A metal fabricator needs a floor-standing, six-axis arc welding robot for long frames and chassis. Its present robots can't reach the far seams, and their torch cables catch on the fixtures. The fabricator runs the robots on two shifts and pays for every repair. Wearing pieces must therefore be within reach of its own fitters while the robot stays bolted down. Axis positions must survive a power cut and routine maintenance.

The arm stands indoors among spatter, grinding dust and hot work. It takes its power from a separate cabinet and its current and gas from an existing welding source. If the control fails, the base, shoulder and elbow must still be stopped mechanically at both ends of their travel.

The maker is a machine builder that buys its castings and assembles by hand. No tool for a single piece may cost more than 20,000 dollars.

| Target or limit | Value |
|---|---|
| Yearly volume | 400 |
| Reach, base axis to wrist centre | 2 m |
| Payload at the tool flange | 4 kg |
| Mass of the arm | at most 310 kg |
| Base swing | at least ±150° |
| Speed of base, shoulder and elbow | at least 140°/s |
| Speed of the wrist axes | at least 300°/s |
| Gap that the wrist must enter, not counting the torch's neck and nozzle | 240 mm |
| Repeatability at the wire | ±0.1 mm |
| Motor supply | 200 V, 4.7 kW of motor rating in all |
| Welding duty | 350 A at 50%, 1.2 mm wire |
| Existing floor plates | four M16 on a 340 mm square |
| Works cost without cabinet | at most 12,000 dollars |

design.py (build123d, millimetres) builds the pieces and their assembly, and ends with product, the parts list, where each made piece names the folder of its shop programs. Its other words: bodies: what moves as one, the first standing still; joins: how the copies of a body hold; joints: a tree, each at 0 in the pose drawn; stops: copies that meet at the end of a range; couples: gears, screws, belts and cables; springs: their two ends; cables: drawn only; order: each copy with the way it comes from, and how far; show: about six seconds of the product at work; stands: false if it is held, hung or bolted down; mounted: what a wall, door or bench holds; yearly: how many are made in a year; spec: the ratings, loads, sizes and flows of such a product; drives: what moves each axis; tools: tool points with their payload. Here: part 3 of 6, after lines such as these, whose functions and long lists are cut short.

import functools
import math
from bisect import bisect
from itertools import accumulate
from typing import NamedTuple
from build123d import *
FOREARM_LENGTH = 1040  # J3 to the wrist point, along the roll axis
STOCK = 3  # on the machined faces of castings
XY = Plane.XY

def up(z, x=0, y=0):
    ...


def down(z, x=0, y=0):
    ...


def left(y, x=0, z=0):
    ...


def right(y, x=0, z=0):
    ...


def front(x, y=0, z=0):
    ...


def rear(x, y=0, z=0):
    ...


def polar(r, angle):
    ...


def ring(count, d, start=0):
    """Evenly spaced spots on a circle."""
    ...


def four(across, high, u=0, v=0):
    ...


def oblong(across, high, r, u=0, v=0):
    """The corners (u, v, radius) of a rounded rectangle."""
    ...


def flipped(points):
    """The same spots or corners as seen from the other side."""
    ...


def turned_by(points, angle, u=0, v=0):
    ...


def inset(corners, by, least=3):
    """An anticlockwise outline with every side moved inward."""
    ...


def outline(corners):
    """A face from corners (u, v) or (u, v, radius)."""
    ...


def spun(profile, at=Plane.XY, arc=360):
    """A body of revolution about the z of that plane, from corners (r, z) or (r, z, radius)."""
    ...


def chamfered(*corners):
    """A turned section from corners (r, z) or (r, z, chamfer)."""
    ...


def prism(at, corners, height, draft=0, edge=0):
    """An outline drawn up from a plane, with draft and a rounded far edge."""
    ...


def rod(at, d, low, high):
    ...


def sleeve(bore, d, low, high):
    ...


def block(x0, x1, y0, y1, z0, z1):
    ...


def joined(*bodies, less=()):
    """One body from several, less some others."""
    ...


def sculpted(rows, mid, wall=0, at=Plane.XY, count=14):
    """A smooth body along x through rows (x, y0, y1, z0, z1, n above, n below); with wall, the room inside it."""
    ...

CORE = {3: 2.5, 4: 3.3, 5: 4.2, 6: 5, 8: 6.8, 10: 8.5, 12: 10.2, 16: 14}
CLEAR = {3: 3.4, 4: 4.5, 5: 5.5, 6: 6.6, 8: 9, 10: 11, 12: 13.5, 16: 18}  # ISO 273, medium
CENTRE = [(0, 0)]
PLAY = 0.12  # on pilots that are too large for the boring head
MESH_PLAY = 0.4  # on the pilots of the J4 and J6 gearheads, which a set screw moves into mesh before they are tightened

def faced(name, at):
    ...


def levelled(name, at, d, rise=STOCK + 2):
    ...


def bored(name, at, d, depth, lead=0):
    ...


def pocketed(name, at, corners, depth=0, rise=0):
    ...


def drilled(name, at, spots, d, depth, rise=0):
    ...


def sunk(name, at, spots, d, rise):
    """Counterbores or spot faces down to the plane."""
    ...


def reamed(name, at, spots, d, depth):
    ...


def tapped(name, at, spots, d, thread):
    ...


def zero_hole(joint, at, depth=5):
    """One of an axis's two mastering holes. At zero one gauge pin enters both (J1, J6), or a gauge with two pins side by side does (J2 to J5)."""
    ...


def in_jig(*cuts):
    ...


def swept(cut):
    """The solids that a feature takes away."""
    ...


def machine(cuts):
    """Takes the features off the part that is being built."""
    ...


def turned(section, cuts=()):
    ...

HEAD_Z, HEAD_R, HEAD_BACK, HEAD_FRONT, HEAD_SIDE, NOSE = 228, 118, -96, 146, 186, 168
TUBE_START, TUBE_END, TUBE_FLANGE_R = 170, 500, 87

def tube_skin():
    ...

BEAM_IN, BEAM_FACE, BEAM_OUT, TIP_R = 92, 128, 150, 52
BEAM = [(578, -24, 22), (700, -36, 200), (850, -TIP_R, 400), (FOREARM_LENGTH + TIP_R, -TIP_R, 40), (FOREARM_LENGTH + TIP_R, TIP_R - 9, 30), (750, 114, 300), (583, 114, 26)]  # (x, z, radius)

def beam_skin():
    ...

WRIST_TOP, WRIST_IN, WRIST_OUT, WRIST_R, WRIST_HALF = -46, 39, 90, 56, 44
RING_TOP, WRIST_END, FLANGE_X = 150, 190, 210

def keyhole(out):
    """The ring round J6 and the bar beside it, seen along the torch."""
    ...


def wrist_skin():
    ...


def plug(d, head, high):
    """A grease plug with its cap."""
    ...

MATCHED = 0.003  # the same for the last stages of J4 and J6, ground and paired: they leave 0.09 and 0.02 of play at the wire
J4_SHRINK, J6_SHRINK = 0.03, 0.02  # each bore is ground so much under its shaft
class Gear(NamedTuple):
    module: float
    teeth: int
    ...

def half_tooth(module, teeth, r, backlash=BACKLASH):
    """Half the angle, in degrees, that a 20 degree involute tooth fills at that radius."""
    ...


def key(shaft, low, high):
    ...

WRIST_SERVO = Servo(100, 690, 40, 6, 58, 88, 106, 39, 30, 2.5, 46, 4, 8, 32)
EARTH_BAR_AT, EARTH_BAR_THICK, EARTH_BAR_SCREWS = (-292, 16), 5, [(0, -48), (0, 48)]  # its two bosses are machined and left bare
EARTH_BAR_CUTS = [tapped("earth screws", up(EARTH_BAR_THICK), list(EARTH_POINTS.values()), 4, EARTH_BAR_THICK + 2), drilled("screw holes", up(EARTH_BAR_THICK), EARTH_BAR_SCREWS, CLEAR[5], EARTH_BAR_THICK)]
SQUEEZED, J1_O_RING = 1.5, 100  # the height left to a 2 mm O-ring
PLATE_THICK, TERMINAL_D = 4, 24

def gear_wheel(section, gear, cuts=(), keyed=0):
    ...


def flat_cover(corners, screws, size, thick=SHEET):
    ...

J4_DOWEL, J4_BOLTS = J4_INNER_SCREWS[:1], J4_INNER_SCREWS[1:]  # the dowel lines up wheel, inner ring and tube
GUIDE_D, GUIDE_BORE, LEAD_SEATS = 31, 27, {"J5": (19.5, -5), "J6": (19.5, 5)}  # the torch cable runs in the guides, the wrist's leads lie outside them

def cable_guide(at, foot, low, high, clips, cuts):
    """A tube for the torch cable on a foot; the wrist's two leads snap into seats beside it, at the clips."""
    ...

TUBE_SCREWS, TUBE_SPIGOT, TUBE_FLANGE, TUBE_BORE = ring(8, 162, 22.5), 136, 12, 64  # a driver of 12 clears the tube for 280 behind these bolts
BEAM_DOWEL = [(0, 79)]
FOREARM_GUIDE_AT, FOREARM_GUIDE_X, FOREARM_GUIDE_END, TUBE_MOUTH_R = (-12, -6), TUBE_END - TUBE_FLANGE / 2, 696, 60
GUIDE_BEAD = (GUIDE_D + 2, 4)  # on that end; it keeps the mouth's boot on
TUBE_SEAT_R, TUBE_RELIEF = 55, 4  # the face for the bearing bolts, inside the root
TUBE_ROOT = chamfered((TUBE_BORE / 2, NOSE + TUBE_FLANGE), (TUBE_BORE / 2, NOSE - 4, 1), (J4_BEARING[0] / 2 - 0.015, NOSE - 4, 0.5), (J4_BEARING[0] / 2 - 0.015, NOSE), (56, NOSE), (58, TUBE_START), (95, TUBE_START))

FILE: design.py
TUBE_FRONT = chamfered((50, TUBE_END + 4), (TUBE_SPIGOT / 2 - 0.02, TUBE_END + 4, 0.5), (TUBE_SPIGOT / 2 - 0.02, TUBE_END), (TUBE_FLANGE_R, TUBE_END), (TUBE_FLANGE_R, TUBE_END - TUBE_FLANGE))
TUBE_NECK_R = 72
TUBE_JIG = in_jig(
    drilled("bearing bolts", rear(NOSE), flipped(J4_BOLTS), CLEAR[5], TUBE_FLANGE + 3),
    reamed("forearm dowel", rear(NOSE), flipped(J4_DOWEL), 5, TUBE_FLANGE + 1),
    drilled("beam bolts", front(TUBE_END), TUBE_SCREWS, CLEAR[6], TUBE_FLANGE + 1),
    reamed("beam dowel", front(TUBE_END), BEAM_DOWEL, 4, 8),
    drilled("guide screw", down(-TUBE_FLANGE_R, FOREARM_GUIDE_X), CENTRE, CLEAR[5], TUBE_FLANGE_R - TUBE_MOUTH_R + 1),
    zero_hole("J4", up(91, TUBE_START + 6)),
)
GUIDE_NUT = right(8 - TUBE_MOUTH_R, 0, FOREARM_GUIDE_X)  # the face on which a captive nut bears


@functools.cache
def tube_room():
    root, end = TUBE_START, TUBE_END
    return spun([(0, root - 10), (TUBE_BORE / 2 - STOCK, root - 10), (TUBE_BORE / 2 - STOCK, NOSE + TUBE_FLANGE + 2), (68, NOSE + TUBE_FLANGE + 2, 10), (67, root + 50), (64, end - 30), (TUBE_MOUTH_R, end - 14), (TUBE_MOUTH_R, end + 8), (0, end + 8)], front(0))


def tube_turnings():
    """What the lathe takes off the casting: the root, and the front flange with its spigot."""
    seat, back = NOSE + TUBE_FLANGE, TUBE_END - TUBE_FLANGE
    return [spun([(0, seat + TUBE_RELIEF), (TUBE_SEAT_R, seat + TUBE_RELIEF), (TUBE_SEAT_R, seat), *TUBE_ROOT, (95, NOSE - 12), (0, NOSE - 12)], front(0)),
            spun([*TUBE_FRONT, (TUBE_NECK_R, back), (TUBE_NECK_R, back - 5), (95, back - 5), (95, TUBE_END + 12), (50, TUBE_END + 12)], front(0))]


def make_forearm_tube():
    with BuildPart() as tube:
        add(tube_skin())
        add(tube_room(), mode=Mode.SUBTRACT)
        add(tube_turnings(), mode=Mode.SUBTRACT)
        machine(TUBE_JIG)
    return tube.part


def make_forearm_guide():
    """It keeps the twist of J4 and the torch cable off the plugs of the wrist's motors."""
    low, (u, v) = FOREARM_GUIDE_X - 7, FOREARM_GUIDE_AT
    foot = prism(up(low), oblong(40, 70, 4, u + 2, v - 35), 14) & rod(XY, 2 * TUBE_MOUTH_R, low, FOREARM_GUIDE_END)
    cuts = [drilled("screw hole", GUIDE_NUT, CENTRE, CLEAR[5], 12, 8), pocketed("nut slot", GUIDE_NUT, oblong(8.4, 14, 0, 0, -2), 5.2)]
    bead = spun([(GUIDE_D / 2 - 0.5, -GUIDE_BEAD[1]), (GUIDE_BEAD[0] / 2, -GUIDE_BEAD[1]), (GUIDE_BEAD[0] / 2, -3), (GUIDE_D / 2 + 0.2, 0), (GUIDE_D / 2 - 0.5, 0)], up(FOREARM_GUIDE_END, u, v))
    return joined(cable_guide(up(0, u, v), foot, low, FOREARM_GUIDE_END, [low, low + 70], cuts), bead)


BEAM_RIM, BEAM_FLOOR, MOTOR_SEAT, MOTOR_PLATE_THICK = 10, 102, 108, 3
BELT_PITCH, PULLEY_TEETH, BELT_RISE, J5_BELT_SPAN, J6_BELT_SPAN = 5, 22, 7, 380, 427.5  # HTD 870-5M and 965-5M
J5_PULLEY_Y, J6_PULLEY_Y, PULLEY_WIDE = 115, 130, 13
J5_MOTOR_AT, J6_MOTOR_AT = [(FOREARM_LENGTH - polar(span, BELT_RISE)[0], polar(span, BELT_RISE)[1]) for span in (J5_BELT_SPAN, J6_BELT_SPAN)]
MOTORS_AT = ((J5_MOTOR_AT[0] + J6_MOTOR_AT[0]) / 2 + 2, (J5_MOTOR_AT[1] + J6_MOTOR_AT[1]) / 2)
MOTOR_PLATE, MOTOR_PLATE_HOLE, MOTOR_PLATE_SLOTS, SLOT_TRAVEL = oblong(44, 78, 4), WRIST_SERVO.pilot + 0.3, four(22, 62), 4
J5_RATIO, J5_PILOT, J5_CASE_SCREWS = 100, 66, ring(8, 73.5, 22.5)
J5_OUTPUT_SCREWS = [polar(22, 60 + 48 * k) for k in range(6)]
BEAM_COVER_SCREWS = [(585, 8), (589, 96), (700, 109), (700, -30.5), (850, 88), (850, -46), (990, 59.3), (990, -47), (1087, -5)]
MOUTH = oblong(78, 52, 25, -12, -2)  # the wrist's motors are plugged through it, and then a boot closes it round the torch cable's guide
MOUTH_FACE = Plane((678, -12, 0), z_dir=(*polar(1, -48), 0))  # it lies aslant, as the bulb's wall does
MOUTH_BOOT_DEEP, MOUTH_BOOT_WALL, MOUTH_BOOT_GRIP, MOUTH_BOOT_BORE = 12, 3, 0.7, GUIDE_D - 0.8


@functools.cache
def beam_room():
    """The bulb's room and its mouth for the torch cable; the belt trough; the windows between them."""
    with BuildPart() as trough:
        add(prism(right(BEAM_FACE + STOCK + 1), inset(BEAM, BEAM_RIM), BEAM_FACE + STOCK + 1 - BEAM_FLOOR - 1, edge=3))
        add(block(TUBE_END, 702, 80, MOTOR_SEAT + STOCK, -100, 200), mode=Mode.SUBTRACT)
        add(rod(left(0, FOREARM_LENGTH), 110, 80, BEAM_FLOOR + STOCK), mode=Mode.SUBTRACT)
    with BuildPart() as room:
        add(sculpted(BULB_ROOM, 0, count=12))
        add(rod(front(0), TUBE_SPIGOT - 2 * STOCK, TUBE_END - STOCK - 1, TUBE_END + 16))
        add(prism(front(560), MOUTH, 200))
        add(prism(right(BEAM_FACE, *MOTORS_AT), turned_by(oblong(98, 47, 3, -2), -BELT_RISE), 60))
        add(rod(left(0, FOREARM_LENGTH), J5_PILOT - 2 * STOCK, BEAM_IN - 4, BEAM_FACE))
        add(trough.part)
    return room.part


BULB_ROOM = [(TUBE_END + 12, -64, 64, -64, 64, 2, 2), (550, -72, 78, -72, 79, 2.3, 2), (590, -67, 88, -68, 84, 3.2, 2), (630, -47, 89, -59, 85, 4, 2.2), (662, -22, 89, -49, 84, 5, 2.4), (688, 4, 89, -42, 80, 5, 2.6), (720, 41, 89, -32, 70, 4, 3), (745, 62, 89, -26, 60, 3.5, 3)]
J5_SEAT = left(BEAM_FLOOR, FOREARM_LENGTH)
BEAM_CUTS = [
    faced("cover face", left(BEAM_FACE)),
    tapped("cover screws", left(BEAM_FACE), flipped(BEAM_COVER_SCREWS), 4, 10),
    pocketed("motor seat", left(MOTOR_SEAT), flipped(turned_by(oblong(104, 82, 4.5), -BELT_RISE, *MOTORS_AT)), rise=BEAM_FACE - MOTOR_SEAT + 1),
    tapped("motor plate screws", left(MOTOR_SEAT), flipped([p for at in (J5_MOTOR_AT, J6_MOTOR_AT) for p in turned_by(MOTOR_PLATE_SLOTS, -BELT_RISE, *at)]), 4, 9),
    levelled("J5 reducer seat", J5_SEAT, 83, BEAM_FACE - BEAM_FLOOR + 1),
    bored("J5 reducer pilot", J5_SEAT, J5_PILOT, BEAM_FLOOR - BEAM_IN + 1, 0.5),
    tapped("J5 reducer screws", J5_SEAT, J5_CASE_SCREWS, 3, 11),
    faced("flange", rear(TUBE_END)),
    bored("pilot for the tube", rear(TUBE_END), TUBE_SPIGOT + PLAY, 6, 1),
    tapped("tube bolts", rear(TUBE_END), TUBE_SCREWS, 6, 15),
    reamed("beam dowel", rear(TUBE_END), flipped(BEAM_DOWEL), 4, 6),
]
BEAM_JIG = in_jig(zero_hole("J5", down(-TIP_R, FOREARM_LENGTH, 110)))


def make_side_beam():
    with BuildPart() as beam:
        add(beam_skin())
        add(beam_room(), mode=Mode.SUBTRACT)
        machine(BEAM_CUTS + BEAM_JIG)
    return beam.part


def mouth_plug(wall=0):
    """What fills the mouth; with wall, the hollow in it."""
    with BuildPart() as body:
        add(prism(front(560), inset(MOUTH, wall - MOUTH_BOOT_GRIP), 200))
        add(rod(MOUTH_FACE, 300, wall - MOUTH_BOOT_DEEP, wall), mode=Mode.INTERSECT)
    return body.part


def make_mouth_boot():
    """A shallow cup, whose rim presses on the mouth and whose collar sits behind the guide's bead."""
    axis, end = front(0, *FOREARM_GUIDE_AT), FOREARM_GUIDE_END - GUIDE_BEAD[1]
    with BuildPart() as boot:
        add(mouth_plug())
        add(mouth_plug(MOUTH_BOOT_WALL), mode=Mode.SUBTRACT)
        add(rod(axis, GUIDE_D + 2 * MOUTH_BOOT_WALL, 560, end) & rod(MOUTH_FACE, 300, 1 - MOUTH_BOOT_DEEP, 100))
        add(rod(axis, MOUTH_BOOT_BORE, 560, end), mode=Mode.SUBTRACT)
    return boot.part


COVER_HIGH, COVER_WALL = BEAM_OUT - BEAM_FACE, 4
COVER_SEAT, COVER_STOCK, COVER_DRAFT = COVER_HIGH - 3, 5, 3
BEAM_COVER_CUTS = [faced("joint face", down(0)), sunk("screw faces", up(COVER_SEAT), flipped(BEAM_COVER_SCREWS), 9, 4), drilled("screw holes", down(0), BEAM_COVER_SCREWS, CLEAR[4], COVER_HIGH + 1)]


def beam_cover_skin():
    return prism(up(-COVER_STOCK), flipped(inset(BEAM, -COVER_STOCK * math.tan(math.radians(COVER_DRAFT)))), COVER_STOCK + COVER_HIGH, COVER_DRAFT, 6)


def beam_cover_room():
    return prism(up(-COVER_STOCK - 1), flipped(inset(BEAM, BEAM_RIM - 0.3)), COVER_STOCK + 1 + COVER_HIGH - COVER_WALL, COVER_DRAFT, 2)


def make_beam_cover():
    with BuildPart() as cover:
        add(beam_cover_skin())
        add(beam_cover_room(), mode=Mode.SUBTRACT)
        machine(BEAM_COVER_CUTS)
    return cover.part


def make_motor_plate():
    """Its slots tension the belt."""
    with BuildPart() as plate:
        add(prism(XY, MOTOR_PLATE, MOTOR_PLATE_THICK))
        Hole(MOTOR_PLATE_HOLE / 2)
        with Locations(*WRIST_SERVO.holes):
            Hole(CLEAR[4] / 2)
        with BuildSketch():
            with Locations(*MOTOR_PLATE_SLOTS):
                SlotCenterToCenter(SLOT_TRAVEL, CLEAR[4])
        extrude(amount=MOTOR_PLATE_THICK, mode=Mode.SUBTRACT)
    return plate.part


PULLEY_R = PULLEY_TEETH * BELT_PITCH / 2 / math.pi - 0.57  # HTD 5M


def pulley_cuts(bore):
    return [tapped("set screw", front(PULLEY_R + 0.1, 0, PULLEY_WIDE / 2), CENTRE, 4, PULLEY_R - bore / 2 + 1)._replace(depth=PULLEY_R - bore / 2 + 1)]


def pulley(bore, driven=False):
    """A driven pulley has no outer flange, so that the belt slides onto it in mesh."""
    with BuildPart() as wheel:
        with BuildSketch(up(1)):
            Circle(PULLEY_R)
            with PolarLocations(PULLEY_R - 0.6, PULLEY_TEETH):
                Circle(1.55, mode=Mode.SUBTRACT)
        extrude(amount=PULLEY_WIDE - 1)
        add(rod(XY, 38, 0, 1))
        if not driven:
            add(rod(XY, 38, PULLEY_WIDE - 1, PULLEY_WIDE))
        if bore < 10:
            add(rod(XY, 10.5, -2, 0))
        Hole(bore / 2)
        machine(pulley_cuts(bore))
    return wheel.part


def belt(span):
    """Its teeth are left out."""
    with BuildPart() as band:
        with BuildSketch():
            with Locations((span / 2, 0)):
                SlotCenterToCenter(span, 2 * PULLEY_R + 3.4)
                SlotCenterToCenter(span, 2 * PULLEY_R, mode=Mode.SUBTRACT)
        extrude(amount=9)
    return band.part


# The J5 reducer, bought whole; z is the forearm's y.
J5_OUTPUT_CUTS = [tapped("wrist screws", down(WRIST_OUT), J5_OUTPUT_SCREWS, 4, 8)._replace(depth=8)]
J5_INPUT_END = J5_PULLEY_Y + PULLEY_WIDE
SMALL_BEARING, DRIVE_BEARING = (8, 16, 5), (8, 22, 7)  # 688 and 608
CROSS_SEAL = (10, 14, 3)  # it keeps the mitre gears' grease from the belts


def make_j5_reducer():
    """Circular spline and the outer ring of the crossed roller bearing."""
    r, top = J5_PILOT / 2 - 0.015, BEAM_FLOOR + 8
    body = spun([(28.1, 93), (r, 93), (r, BEAM_FLOOR), (40, BEAM_FLOOR), (40, top), (30, top), (30, top + 3), (10.1, top + 3), (10.1, top + 1), (22.1, top + 1), (22.1, 101.2), (28.1, 101.2), (28.1, 99), (30.1, 97), (28.1, 95)])
    return joined(body, less=[rod(up(0, *p), CLEAR[3], BEAM_FLOOR, top) for p in J5_CASE_SCREWS])


def make_j5_output():
    """Flexspline and output ring, with a spigot that backs the cross shaft's bearing; its bore takes that shaft's seal, and its face goes on liquid flange sealant."""
    seat, floor = CROSS_SEAL[1] / 2, WRIST_OUT + CROSS_SEAL[2]
    body = spun([(6.4, floor), (seat, floor), (seat, WRIST_OUT - 3), (7.98, WRIST_OUT - 3), (7.98, WRIST_OUT), (28, WRIST_OUT), (28, 95), (30, 97), (28, 99), (28, 101), (22, 101), (22, 110), (21, 110), (21, 100), (10.1, 100), (10.1, 94), (6.4, 94)])
    return joined(body, less=swept(J5_OUTPUT_CUTS[0]))


def make_j5_wave_generator():
    seat = J5_INPUT_END - SMALL_BEARING[2]
    body = spun([(6.5, 94.2), (9.99, 94.2), (9.99, 103), (20.9, 103), (20.9, 110), (9.99, 110), (9.99, J5_INPUT_END), (8, J5_INPUT_END), (8, seat), (6.5, seat)])
    return joined(body, less=[block(9.5, 11, -5, 5, J5_PULLEY_Y + 3, J5_INPUT_END - 3)])


# ---------------------------------------------------------------- wrist
J6_WHEEL, J6_PINION, J6_GEARHEAD_RATIO = Gear(1, 84, 174, 184, MATCHED), Gear(1, 40, 0, 11, MATCHED), 30
J6_DRIVE_Y = J6_WHEEL.module * (J6_WHEEL.teeth + J6_PINION.teeth) / 2
MITRE_TEETH, MITRE_BACK, MITRE_SCREW = 20, 20, 15.5  # module 1; from the apex
# A preloaded crossed roller bearing, with both rings clamped, carries the torch's moment without play; the ball bearing floats, and steadies the spindle behind its wheel.
FLANGE_BEARING, FLANGE_BEARING_X = (60, 76, 8), 188  # RA6008
J6_BEARING, J6_SEAL, J6_UPPER_BEARING, J6_FLOAT = (55, 72, 9), (55, 68, 6), 160, 0.5  # 6811
J6_SHIM = (70, 75.8, 0.3)  # picked so that the gear cover nips the outer ring by 0.02
BACKING_D, BACKING_THICK = 93, 4  # the ring behind that outer ring
RING_NUT_D, RING_NUT_HIGH, RING_NUT_THREAD, RING_NUT_PITCH = 66.5, 5, 58, 1  # M58 x 1, set with threadlocker
RING_NUT_X = FLANGE_BEARING_X + FLANGE_BEARING[2]
J6_SEAL_FLOOR = RING_NUT_X + RING_NUT_HIGH + 0.5 + J6_SEAL[2]
J6_GEARHEAD_X, J6_GEARHEAD_D, J6_GEARHEAD_LONG, J6_SHAFT, J6_GEARHEAD_SCREWS = 166, 38, 44, 10, four(34, 34)
WRIST_FLOOR = J6_DRIVE_Y + MITRE_BACK
DRIVE_SPACER_LONG = 10  # between the drive shaft's two bearings; a set screw holds it, and it locates the shaft both ways
DRIVE_BEARINGS_AT = (MITRE_BACK, MITRE_BACK + DRIVE_BEARING[2] + DRIVE_SPACER_LONG)
DRIVE_SHOULDER = DRIVE_BEARINGS_AT[1] + DRIVE_BEARING[2]
WRIST_COVER, WRIST_WINDOW, GASKET, GASKET_SQUEEZED = oblong(188, 84, 18, 50), oblong(170, 64, 18, 49), 1, 0.85
WRIST_COVER_SCREWS = [(x, z) for x in (-14, 50, 118) for z in (-37.5, 37.5)]
GEAR_COVER_SCREWS = [polar(50.5, a) for a in (100, 150, 210, 260)] + [(78, -35), (78, 35)]
GEAR_COVER_DOWELS = [(50, -35), (50, 35)]
TOOL_BORE, TOOL_PILOT, TOOL_SCREWS, TOOL_DOWEL = 36, 39, ring(6, 47, 30), [polar(23.5, 0)]
LEAD_WAY, LEAD_WAY_D = (-23, 0), 4  # the shock sensor's lead has a hole of its own, where the torch cable can't nip it


@functools.cache
def wrist_room():
    with BuildPart() as room:
        add(prism(right(WRIST_FLOOR + 1), WRIST_WINDOW, WRIST_FLOOR + 1 - WRIST_IN + STOCK + 1, edge=4))
        add(rod(left(0), 56, WRIST_FLOOR - 2, WRIST_OUT), mode=Mode.SUBTRACT)
        add(prism(front(MITRE_BACK - 2), [(47.5, -18, 6), (WRIST_OUT, -18), (WRIST_OUT, 18), (47.5, 18, 6)], DRIVE_SHOULDER - MITRE_BACK + 6), mode=Mode.SUBTRACT)  # the drive shaft's bearing post
        add(spun([(0, RING_TOP - 3), (25, RING_TOP - 3), (25, J6_UPPER_BEARING + 3), (33, J6_UPPER_BEARING + 3), (33, 175), (41, 175), (41, WRIST_END + 5), (0, WRIST_END + 5)], front(0)))
    return room.part


J6_DRIVE = front(J6_GEARHEAD_X, J6_DRIVE_Y)
END_CAP, END_CAP_SEAT = (35, 7), rear(WRIST_TOP + 2, J6_DRIVE_Y)
J6_GREASE = [left(WRIST_OUT, 180), right(-WRIST_R, 180)]  # inlet and outlet; their plugs are flush, to pass the side beam
MITRE_GREASE, MITRE_VENT = up(WRIST_HALF, 6, J6_DRIVE_Y), down(-WRIST_HALF, 6, J6_DRIVE_Y)  # the outlet has a relief valve, so that neither filling nor warmth presses on the seal
WRIST_GREASE = [*J6_GREASE, MITRE_GREASE]
WRIST_CUTS = [
    faced("outer face", left(WRIST_OUT)),
    reamed("bearing seat and pilot", left(WRIST_OUT), CENTRE, SMALL_BEARING[1], WRIST_OUT - WRIST_FLOOR + 4),
    drilled("reducer screws", left(WRIST_OUT), J5_OUTPUT_SCREWS, CLEAR[4], WRIST_OUT - WRIST_FLOOR + 3),
    pocketed("cover face", right(WRIST_IN), oblong(216, 140, 10.5, 38), rise=STOCK + 1),
    sunk("screw faces", right(WRIST_FLOOR), J5_OUTPUT_SCREWS, 8, 4),
    sunk("room for the mitre gear", right(WRIST_FLOOR), CENTRE, 20, 4),
    tapped("cover screws", right(WRIST_IN), WRIST_COVER_SCREWS, 3, 7),
    faced("end face", front(WRIST_END)),
    bored("seat for the backing ring", front(WRIST_END), BACKING_D, BACKING_THICK),
    bored("gear chamber", front(WRIST_END - BACKING_THICK), 2 * J6_WHEEL.r + 3, 18 - BACKING_THICK),
    bored("bearing seat", front(WRIST_END - 18), J6_BEARING[1], WRIST_END - 18 - J6_UPPER_BEARING, 0.5),
    bored("seal seat", front(J6_UPPER_BEARING), J6_SEAL[1], J6_SEAL[2] + 1, 0.5),
    bored("way for the spindle", front(J6_UPPER_BEARING - J6_SEAL[2] - 1), J6_BEARING[0] + 2, 6),
    pocketed("gearhead pocket", front(WRIST_END, J6_DRIVE_Y), oblong(45, 45, 5.5), WRIST_END - J6_GEARHEAD_X),
    bored("gearhead pilot", J6_DRIVE, J6_GEARHEAD_D + MESH_PLAY, 36, 0.5),
    tapped("gearhead screws", J6_DRIVE, J6_GEARHEAD_SCREWS, 3, 8),
    tapped("gear cover screws", front(WRIST_END), GEAR_COVER_SCREWS, 3, 11),
    reamed("dowels", front(WRIST_END), GEAR_COVER_DOWELS, 4, 8),
    sunk("face for the cap", END_CAP_SEAT, CENTRE, END_CAP[0] + 5, 3),
    bored("seat for the cap", END_CAP_SEAT, END_CAP[0], 14, 0.5),
    sunk("face of the bearing post", rear(MITRE_BACK + 0.5, J6_DRIVE_Y), CENTRE, END_CAP[0] - 1, 4),
    bored("drive shaft bearing seat", rear(MITRE_BACK + 0.5, J6_DRIVE_Y), DRIVE_BEARING[1], DRIVE_SHOULDER - MITRE_BACK - 0.5, 0.3),
    drilled("way for the drive shaft", rear(DRIVE_SHOULDER, J6_DRIVE_Y), CENTRE, 18, 5),
]
WRIST_JIG = in_jig(
    tapped("mesh screw", left(WRIST_OUT, J6_GEARHEAD_X - 10), CENTRE, 4, 11),
    tapped("spacer screw", left(WRIST_OUT, DRIVE_BEARINGS_AT[1] - DRIVE_SPACER_LONG / 2), CENTRE, 5, 19),
    *(tapped("grease plug", at, CENTRE, 6, 8)._replace(depth=14) for at in (*WRIST_GREASE, MITRE_VENT)),
    zero_hole("J5", down(-WRIST_HALF, 0, 80)),
)


def make_wrist_body():
    with BuildPart() as wrist:
        add(wrist_skin())
        add(wrist_room(), mode=Mode.SUBTRACT)
        machine(WRIST_CUTS + WRIST_JIG)
    return wrist.part


def make_wrist_cover():
    return flat_cover(WRIST_COVER, WRIST_COVER_SCREWS, 3)


def make_wrist_gasket():
    with BuildPart() as gasket:
        add(flat_cover(WRIST_COVER, WRIST_COVER_SCREWS, 3, GASKET))
        add(prism(XY, WRIST_WINDOW, GASKET), mode=Mode.SUBTRACT)
    return gasket.part


# The gear cover clamps the flange bearing, so it sits metal to metal, on liquid flange sealant
J6_ZERO = (-43, 0)
GEAR_COVER, GEAR_COVER_HIGH = keyhole(WRIST_OUT), FLANGE_X - WRIST_END - 1
GEAR_COVER_CUTS = [
    bored("bearing seat", down(0), FLANGE_BEARING[1], RING_NUT_X + J6_SHIM[2] - WRIST_END, 0.5),
    bored("seal seat", down(RING_NUT_X + J6_SHIM[2] - WRIST_END), J6_SEAL[1], J6_SEAL_FLOOR - RING_NUT_X - J6_SHIM[2], 0.3),
    bored("way for the spindle", down(J6_SEAL_FLOOR - WRIST_END), J6_BEARING[0] + 2, 2.5),
    sunk("room for the pinion's screw", down(4), [(J6_DRIVE_Y, 0)], 18, 4),
    reamed("dowels", down(0), GEAR_COVER_DOWELS, 4, 8),
    drilled("screw holes", down(0), GEAR_COVER_SCREWS, CLEAR[3], GEAR_COVER_HIGH + 1),
    sunk("counterbores", up(GEAR_COVER_HIGH - 4), GEAR_COVER_SCREWS, 6.5, 4),
    zero_hole("J6", up(GEAR_COVER_HIGH, *J6_ZERO)),
]


def make_gear_cover():
    with BuildPart() as cover:
        add(prism(XY, GEAR_COVER, GEAR_COVER_HIGH))
        machine(GEAR_COVER_CUTS)
    return cover.part


JOURNAL, FLANGE_JOURNAL, UPPER_SHOULDER = J6_BEARING[0] / 2 + 0.006, FLANGE_BEARING[0] / 2, J6_UPPER_BEARING + J6_FLOAT + J6_BEARING[2]
SPINDLE_RELIEF, SPINDLE_THREAD = (56.5, RING_NUT_X - 0.5), (RING_NUT_X + RING_NUT_HIGH, RING_NUT_X + 1)  # the relief's diameter and start; the thread's two ends
SPINDLE = chamfered((TOOL_BORE / 2, RING_TOP - 1, 1), (JOURNAL, RING_TOP - 1, 1), (JOURNAL, UPPER_SHOULDER), (29.5, UPPER_SHOULDER), (29.5, J6_WHEEL.low), (J6_WHEEL.r, J6_WHEEL.low), (J6_WHEEL.r, J6_WHEEL.high),
                    (RING_NUT_D / 2, J6_WHEEL.high), (RING_NUT_D / 2, FLANGE_BEARING_X), (FLANGE_JOURNAL, FLANGE_BEARING_X), (FLANGE_JOURNAL, SPINDLE_RELIEF[1]), (SPINDLE_RELIEF[0] / 2, SPINDLE_RELIEF[1]),
                    (SPINDLE_RELIEF[0] / 2, SPINDLE_THREAD[1]), (RING_NUT_THREAD / 2, SPINDLE_THREAD[1]), (RING_NUT_THREAD / 2, SPINDLE_THREAD[0], 0.5), (JOURNAL, SPINDLE_THREAD[0]),
                    (JOURNAL, FLANGE_X, 0.5), (TOOL_PILOT / 2, FLANGE_X, 0.5), (TOOL_PILOT / 2, FLANGE_X - 4), (TOOL_BORE / 2, FLANGE_X - 4))
SPINDLE_CUTS = [tapped("tool screws", up(FLANGE_X), TOOL_SCREWS, 4, 11), reamed("tool dowel", up(FLANGE_X), TOOL_DOWEL, 4, 6),
                *(drilled("way for the sensor lead", end, [LEAD_WAY], LEAD_WAY_D, (FLANGE_X - RING_TOP) / 2 + 1) for end in (up(FLANGE_X), down(RING_TOP - 1)))]
BACKING_RING = chamfered((J6_SHIM[0] / 2, WRIST_END - BACKING_THICK), ((BACKING_D - PLAY) / 2, WRIST_END - BACKING_THICK), ((BACKING_D - PLAY) / 2, WRIST_END - 0.2, 0.3),
                         (FLANGE_BEARING[1] / 2 + 0.02, WRIST_END - 0.2, 0.3), (FLANGE_BEARING[1] / 2 + 0.02, FLANGE_BEARING_X), (J6_SHIM[0] / 2, FLANGE_BEARING_X))
RING_NUT = chamfered((RING_NUT_THREAD / 2, 0), (RING_NUT_D / 2, 0, 0.3), (RING_NUT_D / 2, RING_NUT_HIGH), (RING_NUT_THREAD / 2, RING_NUT_HIGH))
RING_NUT_JIG = in_jig(*(drilled("spanner holes", Plane((*polar(RING_NUT_D / 2, a), RING_NUT_HIGH / 2), z_dir=(*polar(1, a), 0)), CENTRE, 2.5, 2.2) for a in range(0, 360, 90)))
J6_PINION_SECTION = chamfered(((J6_SHAFT - J6_SHRINK) / 2, 0, 0.3), (J6_PINION.r, 0), (J6_PINION.r, J6_PINION.high), ((J6_SHAFT - J6_SHRINK) / 2, J6_PINION.high, 0.3))


def make_j6_spindle():
    return gear_wheel(SPINDLE, J6_WHEEL, SPINDLE_CUTS)


def make_backing_ring():
    return turned(BACKING_RING)


def make_ring_nut():
    return turned(RING_NUT, RING_NUT_JIG)


def make_j6_pinion():
    return gear_wheel(J6_PINION_SECTION, J6_PINION, keyed=J6_SHAFT)


def flat(name, r, low, high):
    """A flat for a set screw, on +x of a shaft along z."""
    return pocketed(name, front(r - 0.5), oblong(14, high - low, 2.2, 0, (low + high) / 2), rise=1)


CROSS_END = J6_PULLEY_Y + PULLEY_WIDE - 1
CROSS_TRACK = (WRIST_FLOOR + SMALL_BEARING[2] + 1.5, J5_INPUT_END - SMALL_BEARING[2])  # ground for the seal, behind a lead-in
CROSS_SHAFT = chamfered((0, J6_DRIVE_Y + 7.5), (3.995, J6_DRIVE_Y + 7.5, 0.4), (3.995, WRIST_FLOOR + SMALL_BEARING[2]), (4.75, WRIST_FLOOR + SMALL_BEARING[2]), *((CROSS_SEAL[0] / 2, y) for y in CROSS_TRACK),
                        (3.995, CROSS_TRACK[1]), (3.995, CROSS_END, 0.4), (0, CROSS_END))
CROSS_SHAFT_CUTS = [flat("flat for the mitre gear", 4, J6_DRIVE_Y + MITRE_SCREW - 3, J6_DRIVE_Y + MITRE_SCREW + 3), flat("flat for the pulley", 4, J6_PULLEY_Y + 3.5, J6_PULLEY_Y + 9.5)]
COUPLING_D, COUPLING_LONG, COUPLING_HUB = 25, 44, 12  # its bellows takes the 0.2 by which the gearhead is moved into mesh, with 9 N
COUPLING_END = J6_GEARHEAD_X - J6_GEARHEAD_LONG - 1
COUPLING_START = COUPLING_END - COUPLING_LONG
COUPLING_SCREWS = [(8, COUPLING_START + COUPLING_HUB / 2), (8, COUPLING_END - COUPLING_HUB / 2)]
COUPLING_CUTS = [tapped("clamp screws", right(0.5), COUPLING_SCREWS, 3, 11), drilled("screw holes", right(-3.5), COUPLING_SCREWS, CLEAR[3], 3.2), sunk("counterbores", right(-3.5), COUPLING_SCREWS, 6, 10)]
DRIVE_END = COUPLING_START + COUPLING_HUB
DRIVE_SHAFT = chamfered((0, 7.5), (3.995, 7.5, 0.4), (3.995, DRIVE_SHOULDER), (5.5, DRIVE_SHOULDER), (5.5, COUPLING_START - 1), (3.995, COUPLING_START - 1), (3.995, DRIVE_END, 0.4), (0, DRIVE_END))
DRIVE_SHAFT_CUTS = [flat("flat for the mitre gear", 4, MITRE_SCREW - 3, MITRE_SCREW + 3)]
DRIVE_SPACER = chamfered((9, 0), (DRIVE_BEARING[1] / 2 - 0.02, 0), (DRIVE_BEARING[1] / 2 - 0.02, DRIVE_SPACER_LONG, 0.3), (9, DRIVE_SPACER_LONG))


def make_cross_shaft():
    with BuildPart() as shaft:
        add(spun(CROSS_SHAFT))
        machine(CROSS_SHAFT_CUTS)
    return shaft.part


def make_drive_shaft():
    with BuildPart() as shaft:
        add(spun(DRIVE_SHAFT))
        machine(DRIVE_SHAFT_CUTS)
    return shaft.part


def make_drive_spacer():
    return turned(DRIVE_SPACER)


def make_drive_coupling():
    """Two slit hubs and a steel bellows."""
    r, folds, far = COUPLING_D / 2, 5, COUPLING_END - COUPLING_HUB
    wall = [(r - (0.5 if k % 2 else 3.5), DRIVE_END + k * (far - DRIVE_END) / (2 * folds)) for k in range(2 * folds + 1)]
    with BuildPart() as coupling:
        add([sleeve(8, COUPLING_D, COUPLING_START, DRIVE_END), sleeve(5, COUPLING_D, far, COUPLING_END)])
        add(block(0, r, -0.5, 0.5, COUPLING_START, COUPLING_END), mode=Mode.SUBTRACT)
        add(spun(wall + [(out - 1, z) for out, z in reversed(wall)]))
        machine(COUPLING_CUTS)
    return coupling.part


MITRE_CUTS = [tapped("set screw", front(8, 0, MITRE_SCREW), CENTRE, 4, 5)._replace(depth=5)]

def make_mitre_gear():
    """Its apex is the origin; a tooth lies on +x."""
    cone, back = MITRE_TEETH / math.sqrt(2), MITRE_TEETH / 2
    heights = [(back * math.tan(math.pi / 4 + math.atan(h / cone)), math.sqrt(2) * half_tooth(1, 2 * cone, cone + h) - 0.25) for h in (-1.25, -0.6, 0, 0.5, 1)]
    teeth = [polar(r, k * 360 / MITRE_TEETH + a) for k in range(MITRE_TEETH) for r, a in [(r, -a) for r, a in heights] + heights[::-1]]
    with BuildPart() as gear:
        loft([up(back * f) * outline([(x * f, y * f) for x, y in teeth]) for f in (0.7, 1)], ruled=True)
        add(spun([(0, 7), (8.05, 7), (10.7, 9.3), (10, back), (0, back)]), mode=Mode.INTERSECT)
        add(spun([(0, back), (8, back), (8, MITRE_BACK - 0.5), (6, MITRE_BACK - 0.5), (6, MITRE_BACK), (0, MITRE_BACK)]))
        Hole(4)
        machine(MITRE_CUTS)
    return gear.part


# The J6 gearhead, bought whole; z is the wrist's x.
J6_SHAFT_END = J6_WHEEL.low + J6_PINION.high - 0.5
J6_SHAFT_CUTS = [tapped("shaft end", up(J6_SHAFT_END), CENTRE, 4, 9)]


def make_j6_gearhead():
    top, r = J6_GEARHEAD_X - J6_GEARHEAD_LONG, J6_GEARHEAD_D / 2 - 0.015
    body = joined(spun(chamfered((0, top), (r, top, 0.5), (r, J6_GEARHEAD_X), (0, J6_GEARHEAD_X))), prism(up(J6_GEARHEAD_X), oblong(42, 42, 6), 4))
    return joined(body, less=[spun([(0, top), (2.55, top), (2.55, top + 8), (14.1, top + 8), (14.1, 156), (6.55, 156), (6.55, 171), (0, 171)]), *(rod(up(0, *p), CLEAR[3], J6_GEARHEAD_X, 171) for p in J6_GEARHEAD_SCREWS)])


def make_j6_gearhead_output():
    r = J6_SHAFT / 2
    body = spun([(0, 150), (13.2, 150), (13.2, 132), (14, 132), (14, 155.8), (6.5, 155.8), (6.5, J6_WHEEL.low), (r, J6_WHEEL.low), (r, J6_SHAFT_END), (0, J6_SHAFT_END)])
    return joined(body, key(J6_SHAFT, J6_WHEEL.low + 1, J6_SHAFT_END - 1), less=swept(J6_SHAFT_CUTS[0]))


def make_j6_wave_generator():
    end = COUPLING_END - COUPLING_HUB
    return spun([(0, end), (2.495, end), (2.495, 130.2), (6, 130.2), (6, 132), (13.1, 132), (13.1, 138), (0, 138)])


# ---------------------------------------------------------------- torch; z is the wrist's x
MOUNT_END, MOUNT_D = FLANGE_X + 12, 102
MOUNT_RECESS, MOUNT_FLOOR = 56, MOUNT_END - 5  # the torch cable swings into it when the torch tilts
BRACKET_IN, BRACKET_OUT, BRACKET_END = 35, 52, 345
MOUNT_SCREWS, MOUNT_DOWELS = [(42, v) for v in (-14, 0, 14)], [(40, -23), (40, 23)]  # a push of 340 N on the nozzle asks 5.8 kN of each screw
SENSOR_TOP, SENSOR_END, SENSOR_D, CAP_THICK = 284, 352, 84, 10
BOOT_SEAT, BOOT_CUFF, BOOT_LONG, BOOT_STRETCH = 56, 7, 30, 1.4
SENSOR_SEAT, SENSOR_FLOOR, SENSOR_BORE, SENSOR_MOUTH, SENSOR_LIFT = 326, 334, 60, 40, 7
SENSOR_SCREWS, SENSOR_DOWELS = four(36, 26, 0, 309), [(-18, 309), (18, 309)]
CAP_SCREWS, CAP_BORE, SWITCH_R, SWITCH_ANGLE = ring(4, 72, 45), 38, 26.5, 200
SWITCHES = ring(3, 2 * SWITCH_R, SWITCH_ANGLE)
# Three hardened ball heads under the collar each rest between two hardened pins: six points, which leave the torch one place only.
SEAT_ANGLES, SEAT_R, BALL_D, GUIDE_PIN_D, GUIDE_PIN_HOLE = (60, 180, 300), 24, 8, 4, 3.97
PIN_ASIDE, PIN_UNDER = polar((BALL_D + GUIDE_PIN_D) / 2, 45)
SEATS = [polar(SEAT_R, angle) for angle in SEAT_ANGLES]
COLLAR_D, COLLAR_BORE, COLLAR_TOP, COLLAR_THICK = 57.5, 20, 307, 7
STEM_TOP, STEM_D, STEM_BORE, STEM_WAIST, STEM_HEAD, STEM_END = 284, 16, 8, 26, 34, 419  # it ends close behind the seats, so that it swings the cable little
STEM_THREAD, STEM_PITCH = (STEM_TOP, STEM_TOP + 19), 1.5  # M16 x 1.5
HOLDER_TOP, HOLDER_END, HOLDER_RIM, HOLDER_R, HOLDER_SCREWS = SENSOR_END + SENSOR_LIFT, 422, 46, 21, [(0, 399), (0, 411)]
NECK_START, NECK_CORNER, NECK_ANGLE, NECK_R, NECK_D, NECK_BORE, NECK_REACH, JACKET_D = 391, 452, 45, 66, 20, 12, 112, 23
NECK_TANGENT = NECK_R * math.tan(math.radians(NECK_ANGLE / 2))
NOZZLE_LONG, INSULATOR_LONG, NECK_THREAD, NECK_PITCH, NECK_TAPPED = 70, 22, 14, 2, 16
SPRING_D, SPRING_WIRE, SPRING_COILS, SPRING_FREE, SPRING_SEAT = 45, 4.5, 3, 57, SENSOR_TOP - 3
COLLAR_FACE = SENSOR_SEAT - COLLAR_THICK
SPRING_LONG, SPRING_PILOT_R = COLLAR_FACE - SPRING_SEAT, SPRING_D / 2 - SPRING_WIRE - 0.25
MOUNT = chamfered((TOOL_BORE / 2, FLANGE_X - 3), (TOOL_PILOT / 2 - 0.035, FLANGE_X - 3, 0.4), (TOOL_PILOT / 2 - 0.035, FLANGE_X), (MOUNT_D / 2, FLANGE_X, 1), (MOUNT_D / 2, MOUNT_END, 1),
                  (MOUNT_RECESS / 2, MOUNT_END, 0.5), (MOUNT_RECESS / 2, MOUNT_FLOOR), (TOOL_BORE / 2 + 1.5, MOUNT_FLOOR), (TOOL_BORE / 2, MOUNT_FLOOR - 7))
MOUNT_CUTS = [
    drilled("screw holes", up(MOUNT_FLOOR), TOOL_SCREWS, CLEAR[4], 8), drilled("way for the sensor lead", up(MOUNT_FLOOR), [LEAD_WAY], LEAD_WAY_D, 8),
    reamed("bracket dowels", up(MOUNT_END), MOUNT_DOWELS, 4, 7), zero_hole("J6", up(MOUNT_END, *J6_ZERO), MOUNT_END - FLANGE_X + 0.5),
    sunk("counterbores", down(FLANGE_X + 6), MOUNT_SCREWS, 9.5, 6), drilled("bracket screws", down(FLANGE_X + 6), MOUNT_SCREWS, CLEAR[5], 7), reamed("dowel", down(FLANGE_X), TOOL_DOWEL, 4, 8),
]
TORCH_BRACKET = [(-30, MOUNT_END), (30, MOUNT_END), (30, BRACKET_END - 24, 30), (22, BRACKET_END, 10), (-22, BRACKET_END, 10), (-30, BRACKET_END - 24, 30)]
TORCH_BRACKET_CUTS = [sunk("counterbores", front(BRACKET_OUT - 4), SENSOR_SCREWS, 8, 4), drilled("screw holes", front(BRACKET_OUT - 4), SENSOR_SCREWS, CLEAR[4], BRACKET_OUT - BRACKET_IN - 3),
                      reamed("sensor dowels", rear(BRACKET_IN), flipped(SENSOR_DOWELS), 4, 7)]
TORCH_BRACKET_JIG = [tapped("mount screws", down(MOUNT_END), MOUNT_SCREWS, 5, 16), reamed("mount dowels", down(MOUNT_END), MOUNT_DOWELS, 4, 6)]
SENSOR = chamfered((SENSOR_BORE / 2, SENSOR_TOP, 0.5), (SENSOR_D / 2, SENSOR_TOP, 0.5), (SENSOR_D / 2, SENSOR_END - 16), (34, SENSOR_END - BOOT_CUFF), (BOOT_SEAT / 2, SENSOR_END - BOOT_CUFF), (BOOT_SEAT / 2, SENSOR_END, 0.5),
                   (SENSOR_MOUTH / 2, SENSOR_END, 0.5), (SENSOR_MOUTH / 2, SENSOR_FLOOR, 0.5), (SENSOR_BORE / 2, SENSOR_FLOOR))
SENSOR_FLAT = pocketed("flat for the bracket", front(BRACKET_IN), oblong(70, 110, 6.5, 0, 312), rise=8)
SENSOR_CUTS = [tapped("cap screws", down(SENSOR_TOP), CAP_SCREWS, 3, 12), SENSOR_FLAT, tapped("bracket screws", front(BRACKET_IN), SENSOR_SCREWS, 4, 8)._replace(depth=9.2), reamed("bracket dowels", front(BRACKET_IN), SENSOR_DOWELS, 4, 6)]
SENSOR_JIG = [reamed("guide pins", Plane((*polar(SENSOR_D / 2, angle), SENSOR_SEAT + PIN_UNDER), x_dir=(*polar(1, angle + 90), 0), z_dir=(*polar(1, angle), 0)), [(-PIN_ASIDE, 0), (PIN_ASIDE, 0)], GUIDE_PIN_HOLE, 14) for angle in SEAT_ANGLES]
CAP = chamfered((CAP_BORE / 2, SENSOR_TOP - CAP_THICK, 0.5), (SENSOR_D / 2, SENSOR_TOP - CAP_THICK, 3), (SENSOR_D / 2, SENSOR_TOP, 0.5), (SENSOR_BORE / 2 - 0.025, SENSOR_TOP), (SENSOR_BORE / 2 - 0.025, SENSOR_TOP + 3, 0.3),
                (SPRING_D / 2 + 0.3, SENSOR_TOP + 3, 0.3), (SPRING_D / 2 + 0.3, SPRING_SEAT), (CAP_BORE / 2, SPRING_SEAT))
CAP_CUTS = [drilled("screw holes", down(SENSOR_TOP - CAP_THICK), CAP_SCREWS, CLEAR[3], CAP_THICK + 1), tapped("switches", down(SENSOR_TOP - CAP_THICK), flipped(SWITCHES), 5, CAP_THICK + 5), SENSOR_FLAT._replace(at=front(BRACKET_IN - 0.5))]
COLLAR = chamfered((COLLAR_BORE / 2, COLLAR_TOP), (13, COLLAR_TOP, 1), (13, COLLAR_FACE - 3), (SPRING_PILOT_R, COLLAR_FACE - 3, 0.5), (SPRING_PILOT_R, COLLAR_FACE), (COLLAR_D / 2, COLLAR_FACE), (COLLAR_D / 2, SENSOR_SEAT, 0.5), (COLLAR_BORE / 2, SENSOR_SEAT, 0.5))
COLLAR_PINS = [Plane((0, 0, SENSOR_SEAT - COLLAR_THICK / 2), z_dir=(0, side, 0)) for side in (-1, 1)]  # they clock the collar on the stem, and end 8 under its rim
COLLAR_JIG = [reamed("ball heads", up(SENSOR_SEAT), SEATS, 4, COLLAR_THICK + 1), *(reamed("collar pin", at.offset(COLLAR_D / 2), CENTRE, 3, (COLLAR_D - COLLAR_BORE) / 2 + 1) for at in COLLAR_PINS)]
STEM_SHOULDER, STEM_RECESS = HOLDER_TOP + 3, 16
STEM = chamfered((STEM_BORE / 2, STEM_TOP), (STEM_D / 2, STEM_TOP, 1), (STEM_D / 2, COLLAR_TOP), (COLLAR_BORE / 2 + 0.025, COLLAR_TOP, 0.5), (COLLAR_BORE / 2 + 0.025, SENSOR_SEAT), (STEM_WAIST / 2, SENSOR_SEAT), (STEM_WAIST / 2, STEM_SHOULDER),
                 (STEM_HEAD / 2, STEM_SHOULDER, 1), (STEM_HEAD / 2, STEM_END, 1), (NECK_D / 2 + 0.025, STEM_END, 0.5), (NECK_D / 2 + 0.025, NECK_START), (STEM_RECESS / 2, NECK_START), (STEM_RECESS / 2, NECK_START - SQUEEZED), (STEM_BORE / 2, NECK_START - SQUEEZED))
STEM_CUTS = in_jig(tapped("set screws", front(STEM_HEAD / 2), HOLDER_SCREWS, 6, 9), *(reamed("collar pin", at.offset(COLLAR_BORE / 2), CENTRE, 3, 3.5)._replace(rise=1) for at in COLLAR_PINS))
HOLDER = chamfered((STEM_HEAD / 2 + 0.05, HOLDER_TOP, 0.5), (HOLDER_RIM / 2, HOLDER_TOP, 1), (HOLDER_RIM / 2, 388), (HOLDER_R, 394), (HOLDER_R, HOLDER_END, 2), (JACKET_D / 2 + 0.1, HOLDER_END, 0.5), (JACKET_D / 2 + 0.1, STEM_END), (STEM_HEAD / 2 + 0.05, STEM_END))
HOLDER_CUTS = [drilled("ways to the set screws", front(HOLDER_R), HOLDER_SCREWS, CLEAR[6], 5)]
DIMPLE = 0.8
NECK_CUTS = in_jig(drilled("seats for the set screws", front(NECK_D / 2), HOLDER_SCREWS, 6.1, DIMPLE))  # they clock the neck, and hold it on its O-ring
# From here z runs along the nozzle, from the neck's end. The diffuser's flange seats on the copper; the insulator only carries the nozzle.
NOZZLE_R, NOZZLE_SEAT, NOZZLE_THREAD, NOZZLE_PITCH, NOZZLE_TAPPED, RELIEF = 13, 6, 22, 1.5, 19, 2.5
DIFFUSER_FLANGE, DIFFUSER_THREAD, NECK_RELIEF = 3, 16, 3
INSULATOR = chamfered((NECK_D / 2 + 0.1, 0), (NOZZLE_R, 0), (NOZZLE_R, NOZZLE_SEAT), (10, NOZZLE_SEAT), (10, NOZZLE_SEAT + RELIEF), (NOZZLE_THREAD / 2, NOZZLE_SEAT + RELIEF), (NOZZLE_THREAD / 2, INSULATOR_LONG, 1),
                      (DIFFUSER_THREAD / 2, INSULATOR_LONG), (DIFFUSER_THREAD / 2, DIFFUSER_FLANGE), (NECK_D / 2 + 0.1, DIFFUSER_FLANGE))
GAS_BORE, GAS_BORE_END = 6.8, 30  # round the wire liner
DIFFUSER = chamfered((GAS_BORE / 2, -12), (NECK_THREAD / 2, -12, 1), (NECK_THREAD / 2, -NECK_RELIEF), (5.6, -NECK_RELIEF), (5.6, 0), (NECK_D / 2, 0), (NECK_D / 2, DIFFUSER_FLANGE, 0.5), (7, DIFFUSER_FLANGE), (7, DIFFUSER_FLANGE + RELIEF),
                     (DIFFUSER_THREAD / 2, DIFFUSER_FLANGE + RELIEF), (DIFFUSER_THREAD / 2, INSULATOR_LONG, 1), (6.5, INSULATOR_LONG), (6.5, 42, 0.5), (CORE[6] / 2, 42), (CORE[6] / 2, GAS_BORE_END), (GAS_BORE / 2, GAS_BORE_END))
DIFFUSER_TAP = tapped("contact tip", up(42), CENTRE, 6, 9)
DIFFUSER_JIG = [drilled("gas holes", Plane((*polar(6.5, a), 28.5), z_dir=(*polar(1, a), 0)), CENTRE, 2, 5, 0.5) for a in range(0, 360, 90)]
NOZZLE_CORE = (NOZZLE_THREAD - NOZZLE_PITCH) / 2
NOZZLE = chamfered((NOZZLE_THREAD / 2, NOZZLE_SEAT), (NOZZLE_R, NOZZLE_SEAT, 0.5), (NOZZLE_R, 44), (10, NOZZLE_LONG), (8, NOZZLE_LONG), (NOZZLE_CORE, 44), (NOZZLE_CORE, NOZZLE_SEAT + NOZZLE_TAPPED), (NOZZLE_THREAD / 2, NOZZLE_SEAT + NOZZLE_TAPPED))
NOZZLE_PLACE = Pos(0, 0, NECK_CORNER) * Rot(NECK_ANGLE, 0, 0) * Pos(0, 0, NECK_REACH)


def make_torch_mount():
    return turned(MOUNT, MOUNT_CUTS)


def make_torch_bracket():
    with BuildPart() as bracket:
        add(prism(front(BRACKET_IN), TORCH_BRACKET, BRACKET_OUT - BRACKET_IN))
        machine(TORCH_BRACKET_CUTS + TORCH_BRACKET_JIG)
    return bracket.part


def make_sensor_housing():
    return turned(SENSOR, SENSOR_CUTS + SENSOR_JIG)


def make_sensor_cap():
    return turned(CAP, CAP_CUTS)


def make_torch_stem():
    """One conductor from the cable's coupling to the neck's socket."""
    return turned(STEM, STEM_CUTS)


def make_sensor_collar():
    """It insulates the live stem from the sensor. The spring seats it with 400 N; a knock of 18 to 37 N on the nozzle tilts it, a switch trips at 1 degree, and it gives way for 8 degrees, 36 at the wire.
    The coupling's end then stands 8.6 off the axis, and the cable bends back into the mount's bore on a radius of 150."""
    return turned(COLLAR, COLLAR_JIG)


def make_ball_head():
    return joined(spun(chamfered((0, -6), (2, -6, 0.4), (2, 0), (0, 0))), Solid.make_sphere(BALL_D / 2, angle1=0))


def make_sensor_spring():
    return sleeve(SPRING_D - 2 * SPRING_WIRE, SPRING_D, 0, SPRING_LONG)


def make_neck_holder():
    """The insulating body round the stem's head; its rim ends the sensor's travel."""
    return turned(HOLDER, HOLDER_CUTS)


def make_sensor_boot():
    """A bellows, stretched over housing and holder, keeps spatter off the seats."""
    large, small, top = (BOOT_SEAT - BOOT_STRETCH) / 2, (HOLDER_RIM - BOOT_STRETCH) / 2, SENSOR_END - BOOT_CUFF
    fold = (BOOT_LONG - 2 * BOOT_CUFF) / 4
    wall = [(large, top), *((r, SENSOR_END + k * fold) for k, r in enumerate((large, large + 3, small + 3, small + 6, small))), (small, top + BOOT_LONG)]
    return spun(wall + [(r + 2, z) for r, z in reversed(wall)])


def swan_neck(start, bore, d):
    way = Vector(0, *polar(1, 90 + NECK_ANGLE))
    with BuildPart() as tube:
        with BuildLine():
            FilletPolyline((0, 0, start), (0, 0, NECK_CORNER), Vector(0, 0, NECK_CORNER) + way * NECK_REACH, radius=NECK_R)
        with BuildSketch(up(start)):
            Circle(d / 2)
            Circle(bore / 2, mode=Mode.SUBTRACT)
        sweep()
    return tube.part


def make_torch_neck():
    with BuildPart() as neck:
        add(swan_neck(NECK_START, NECK_BORE, NECK_D))
        add(NOZZLE_PLACE * rod(XY, NECK_THREAD, -NECK_TAPPED, 0), mode=Mode.SUBTRACT)
        machine(NECK_CUTS)
    return neck.part


def make_neck_jacket():
    return swan_neck(STEM_END, NECK_D, JACKET_D)


def make_insulator():
    return turned(INSULATOR)


def make_diffuser():
    return turned(DIFFUSER, [DIFFUSER_TAP, *DIFFUSER_JIG])


def make_nozzle():
    return turned(NOZZLE)


def make_contact_tip():
    return spun([(0.65, 35), (3, 35), (3, 42), (4, 42), (4, 60), (2.5, NOZZLE_LONG - 1), (0.65, NOZZLE_LONG - 1)])


def make_shock_switch():
    top, end = SENSOR_TOP - CAP_THICK, COLLAR_FACE - SENSOR_LIFT - 2
    return spun([(0, top - 9), (4, top - 9), (4, top), (2.5, top), (2.5, end), (1.05, end), (1.05, end - 3), (1.55, end - 3), (1.55, end - 17), (0, end - 17)])


def make_switch_plunger():
    return joined(rod(XY, 2, COLLAR_FACE - 13, COLLAR_FACE), rod(XY, 3, COLLAR_FACE - 17, COLLAR_FACE - 12.2))


def make_cable_coupling():
    """The end of the coaxial cable, screwed onto the stem. It is insulated and no thicker than the cable; its hexagon stands above the sensor's cap."""
    top, neck, end = STEM_TOP - 18, SENSOR_TOP - CAP_THICK, COLLAR_TOP - 0.5
    return joined(prism(up(top), ring(6, 21.9), neck - top), rod(XY, 22, neck, end), less=[rod(XY, STEM_D, STEM_TOP, end), rod(XY, STEM_D + 1, STEM_TOP + 16, end), rod(XY, STEM_BORE, top, STEM_TOP)])


# ---------------------------------------------------------------- fittings of the base, bought
def receptacle(c):
    """Round multipole receptacle with a square flange and a key."""
    mouth = c.body - 2
    return joined(prism(XY, oblong(c.flange, c.flange, 6), 3), rod(XY, c.body, -22, 3), rod(XY, c.thread, 3, 22),
                  less=[joined(rod(XY, mouth, 8, 22), less=[block(mouth / 2 - 3, mouth, -2, 2, 8, 22)]), *(rod(up(0, *p), CLEAR[4], 0, 3) for p in four(c.holes, c.holes))])


def make_drain_elbow():
    """Swivel elbow for the J1 grease hose."""
    return joined(rod(XY, 8, -8, 0), rod(XY, 13, 0, 27), rod(rear(0, 0, 20), 10, 0, 16), less=[rod(XY, 5, -8, 23), rod(rear(0, 0, 20), 5.5, 0, 16)])


def make_drain_fitting():
    """Its plug is drawn as a part of it."""
    return joined(plug(10, 14, 12), rod(XY, 8, -20, -10), less=[rod(XY, 5, -20, 2)])


def make_welding_terminal():
    """Panel socket: only its insulating body touches the plate; the cable is bolted to the stud behind."""
    return joined(rod(XY, 36, 0, 8), rod(XY, 28, 8, 26), rod(XY, TERMINAL_D, -14, 0), rod(XY, 10, -24, -14), less=[rod(XY, 13, 0, 26)])


def make_gas_inlet():
    return joined(prism(XY, ring(6, 19), 8), rod(XY, 10, -16, 0), rod(XY, 13, 8, 24), less=[rod(XY, 5, -16, 24)])


def nut(d, across, high):
    return joined(prism(XY, ring(6, across / math.cos(math.pi / 6)), high), less=[rod(XY, d, 0, high)])


def ring_terminal(barrel):
    return joined(sleeve(4.3, 8.5, 0, 1), block(3, 15, -barrel / 2, barrel / 2, 0, 1), block(8, 15, -barrel / 2, barrel / 2, 0, barrel))


def make_earth_bar():
    with BuildPart() as bar:
        add(prism(XY, oblong(12, 110, 0), EARTH_BAR_THICK))
        machine(EARTH_BAR_CUTS)
    return bar.part
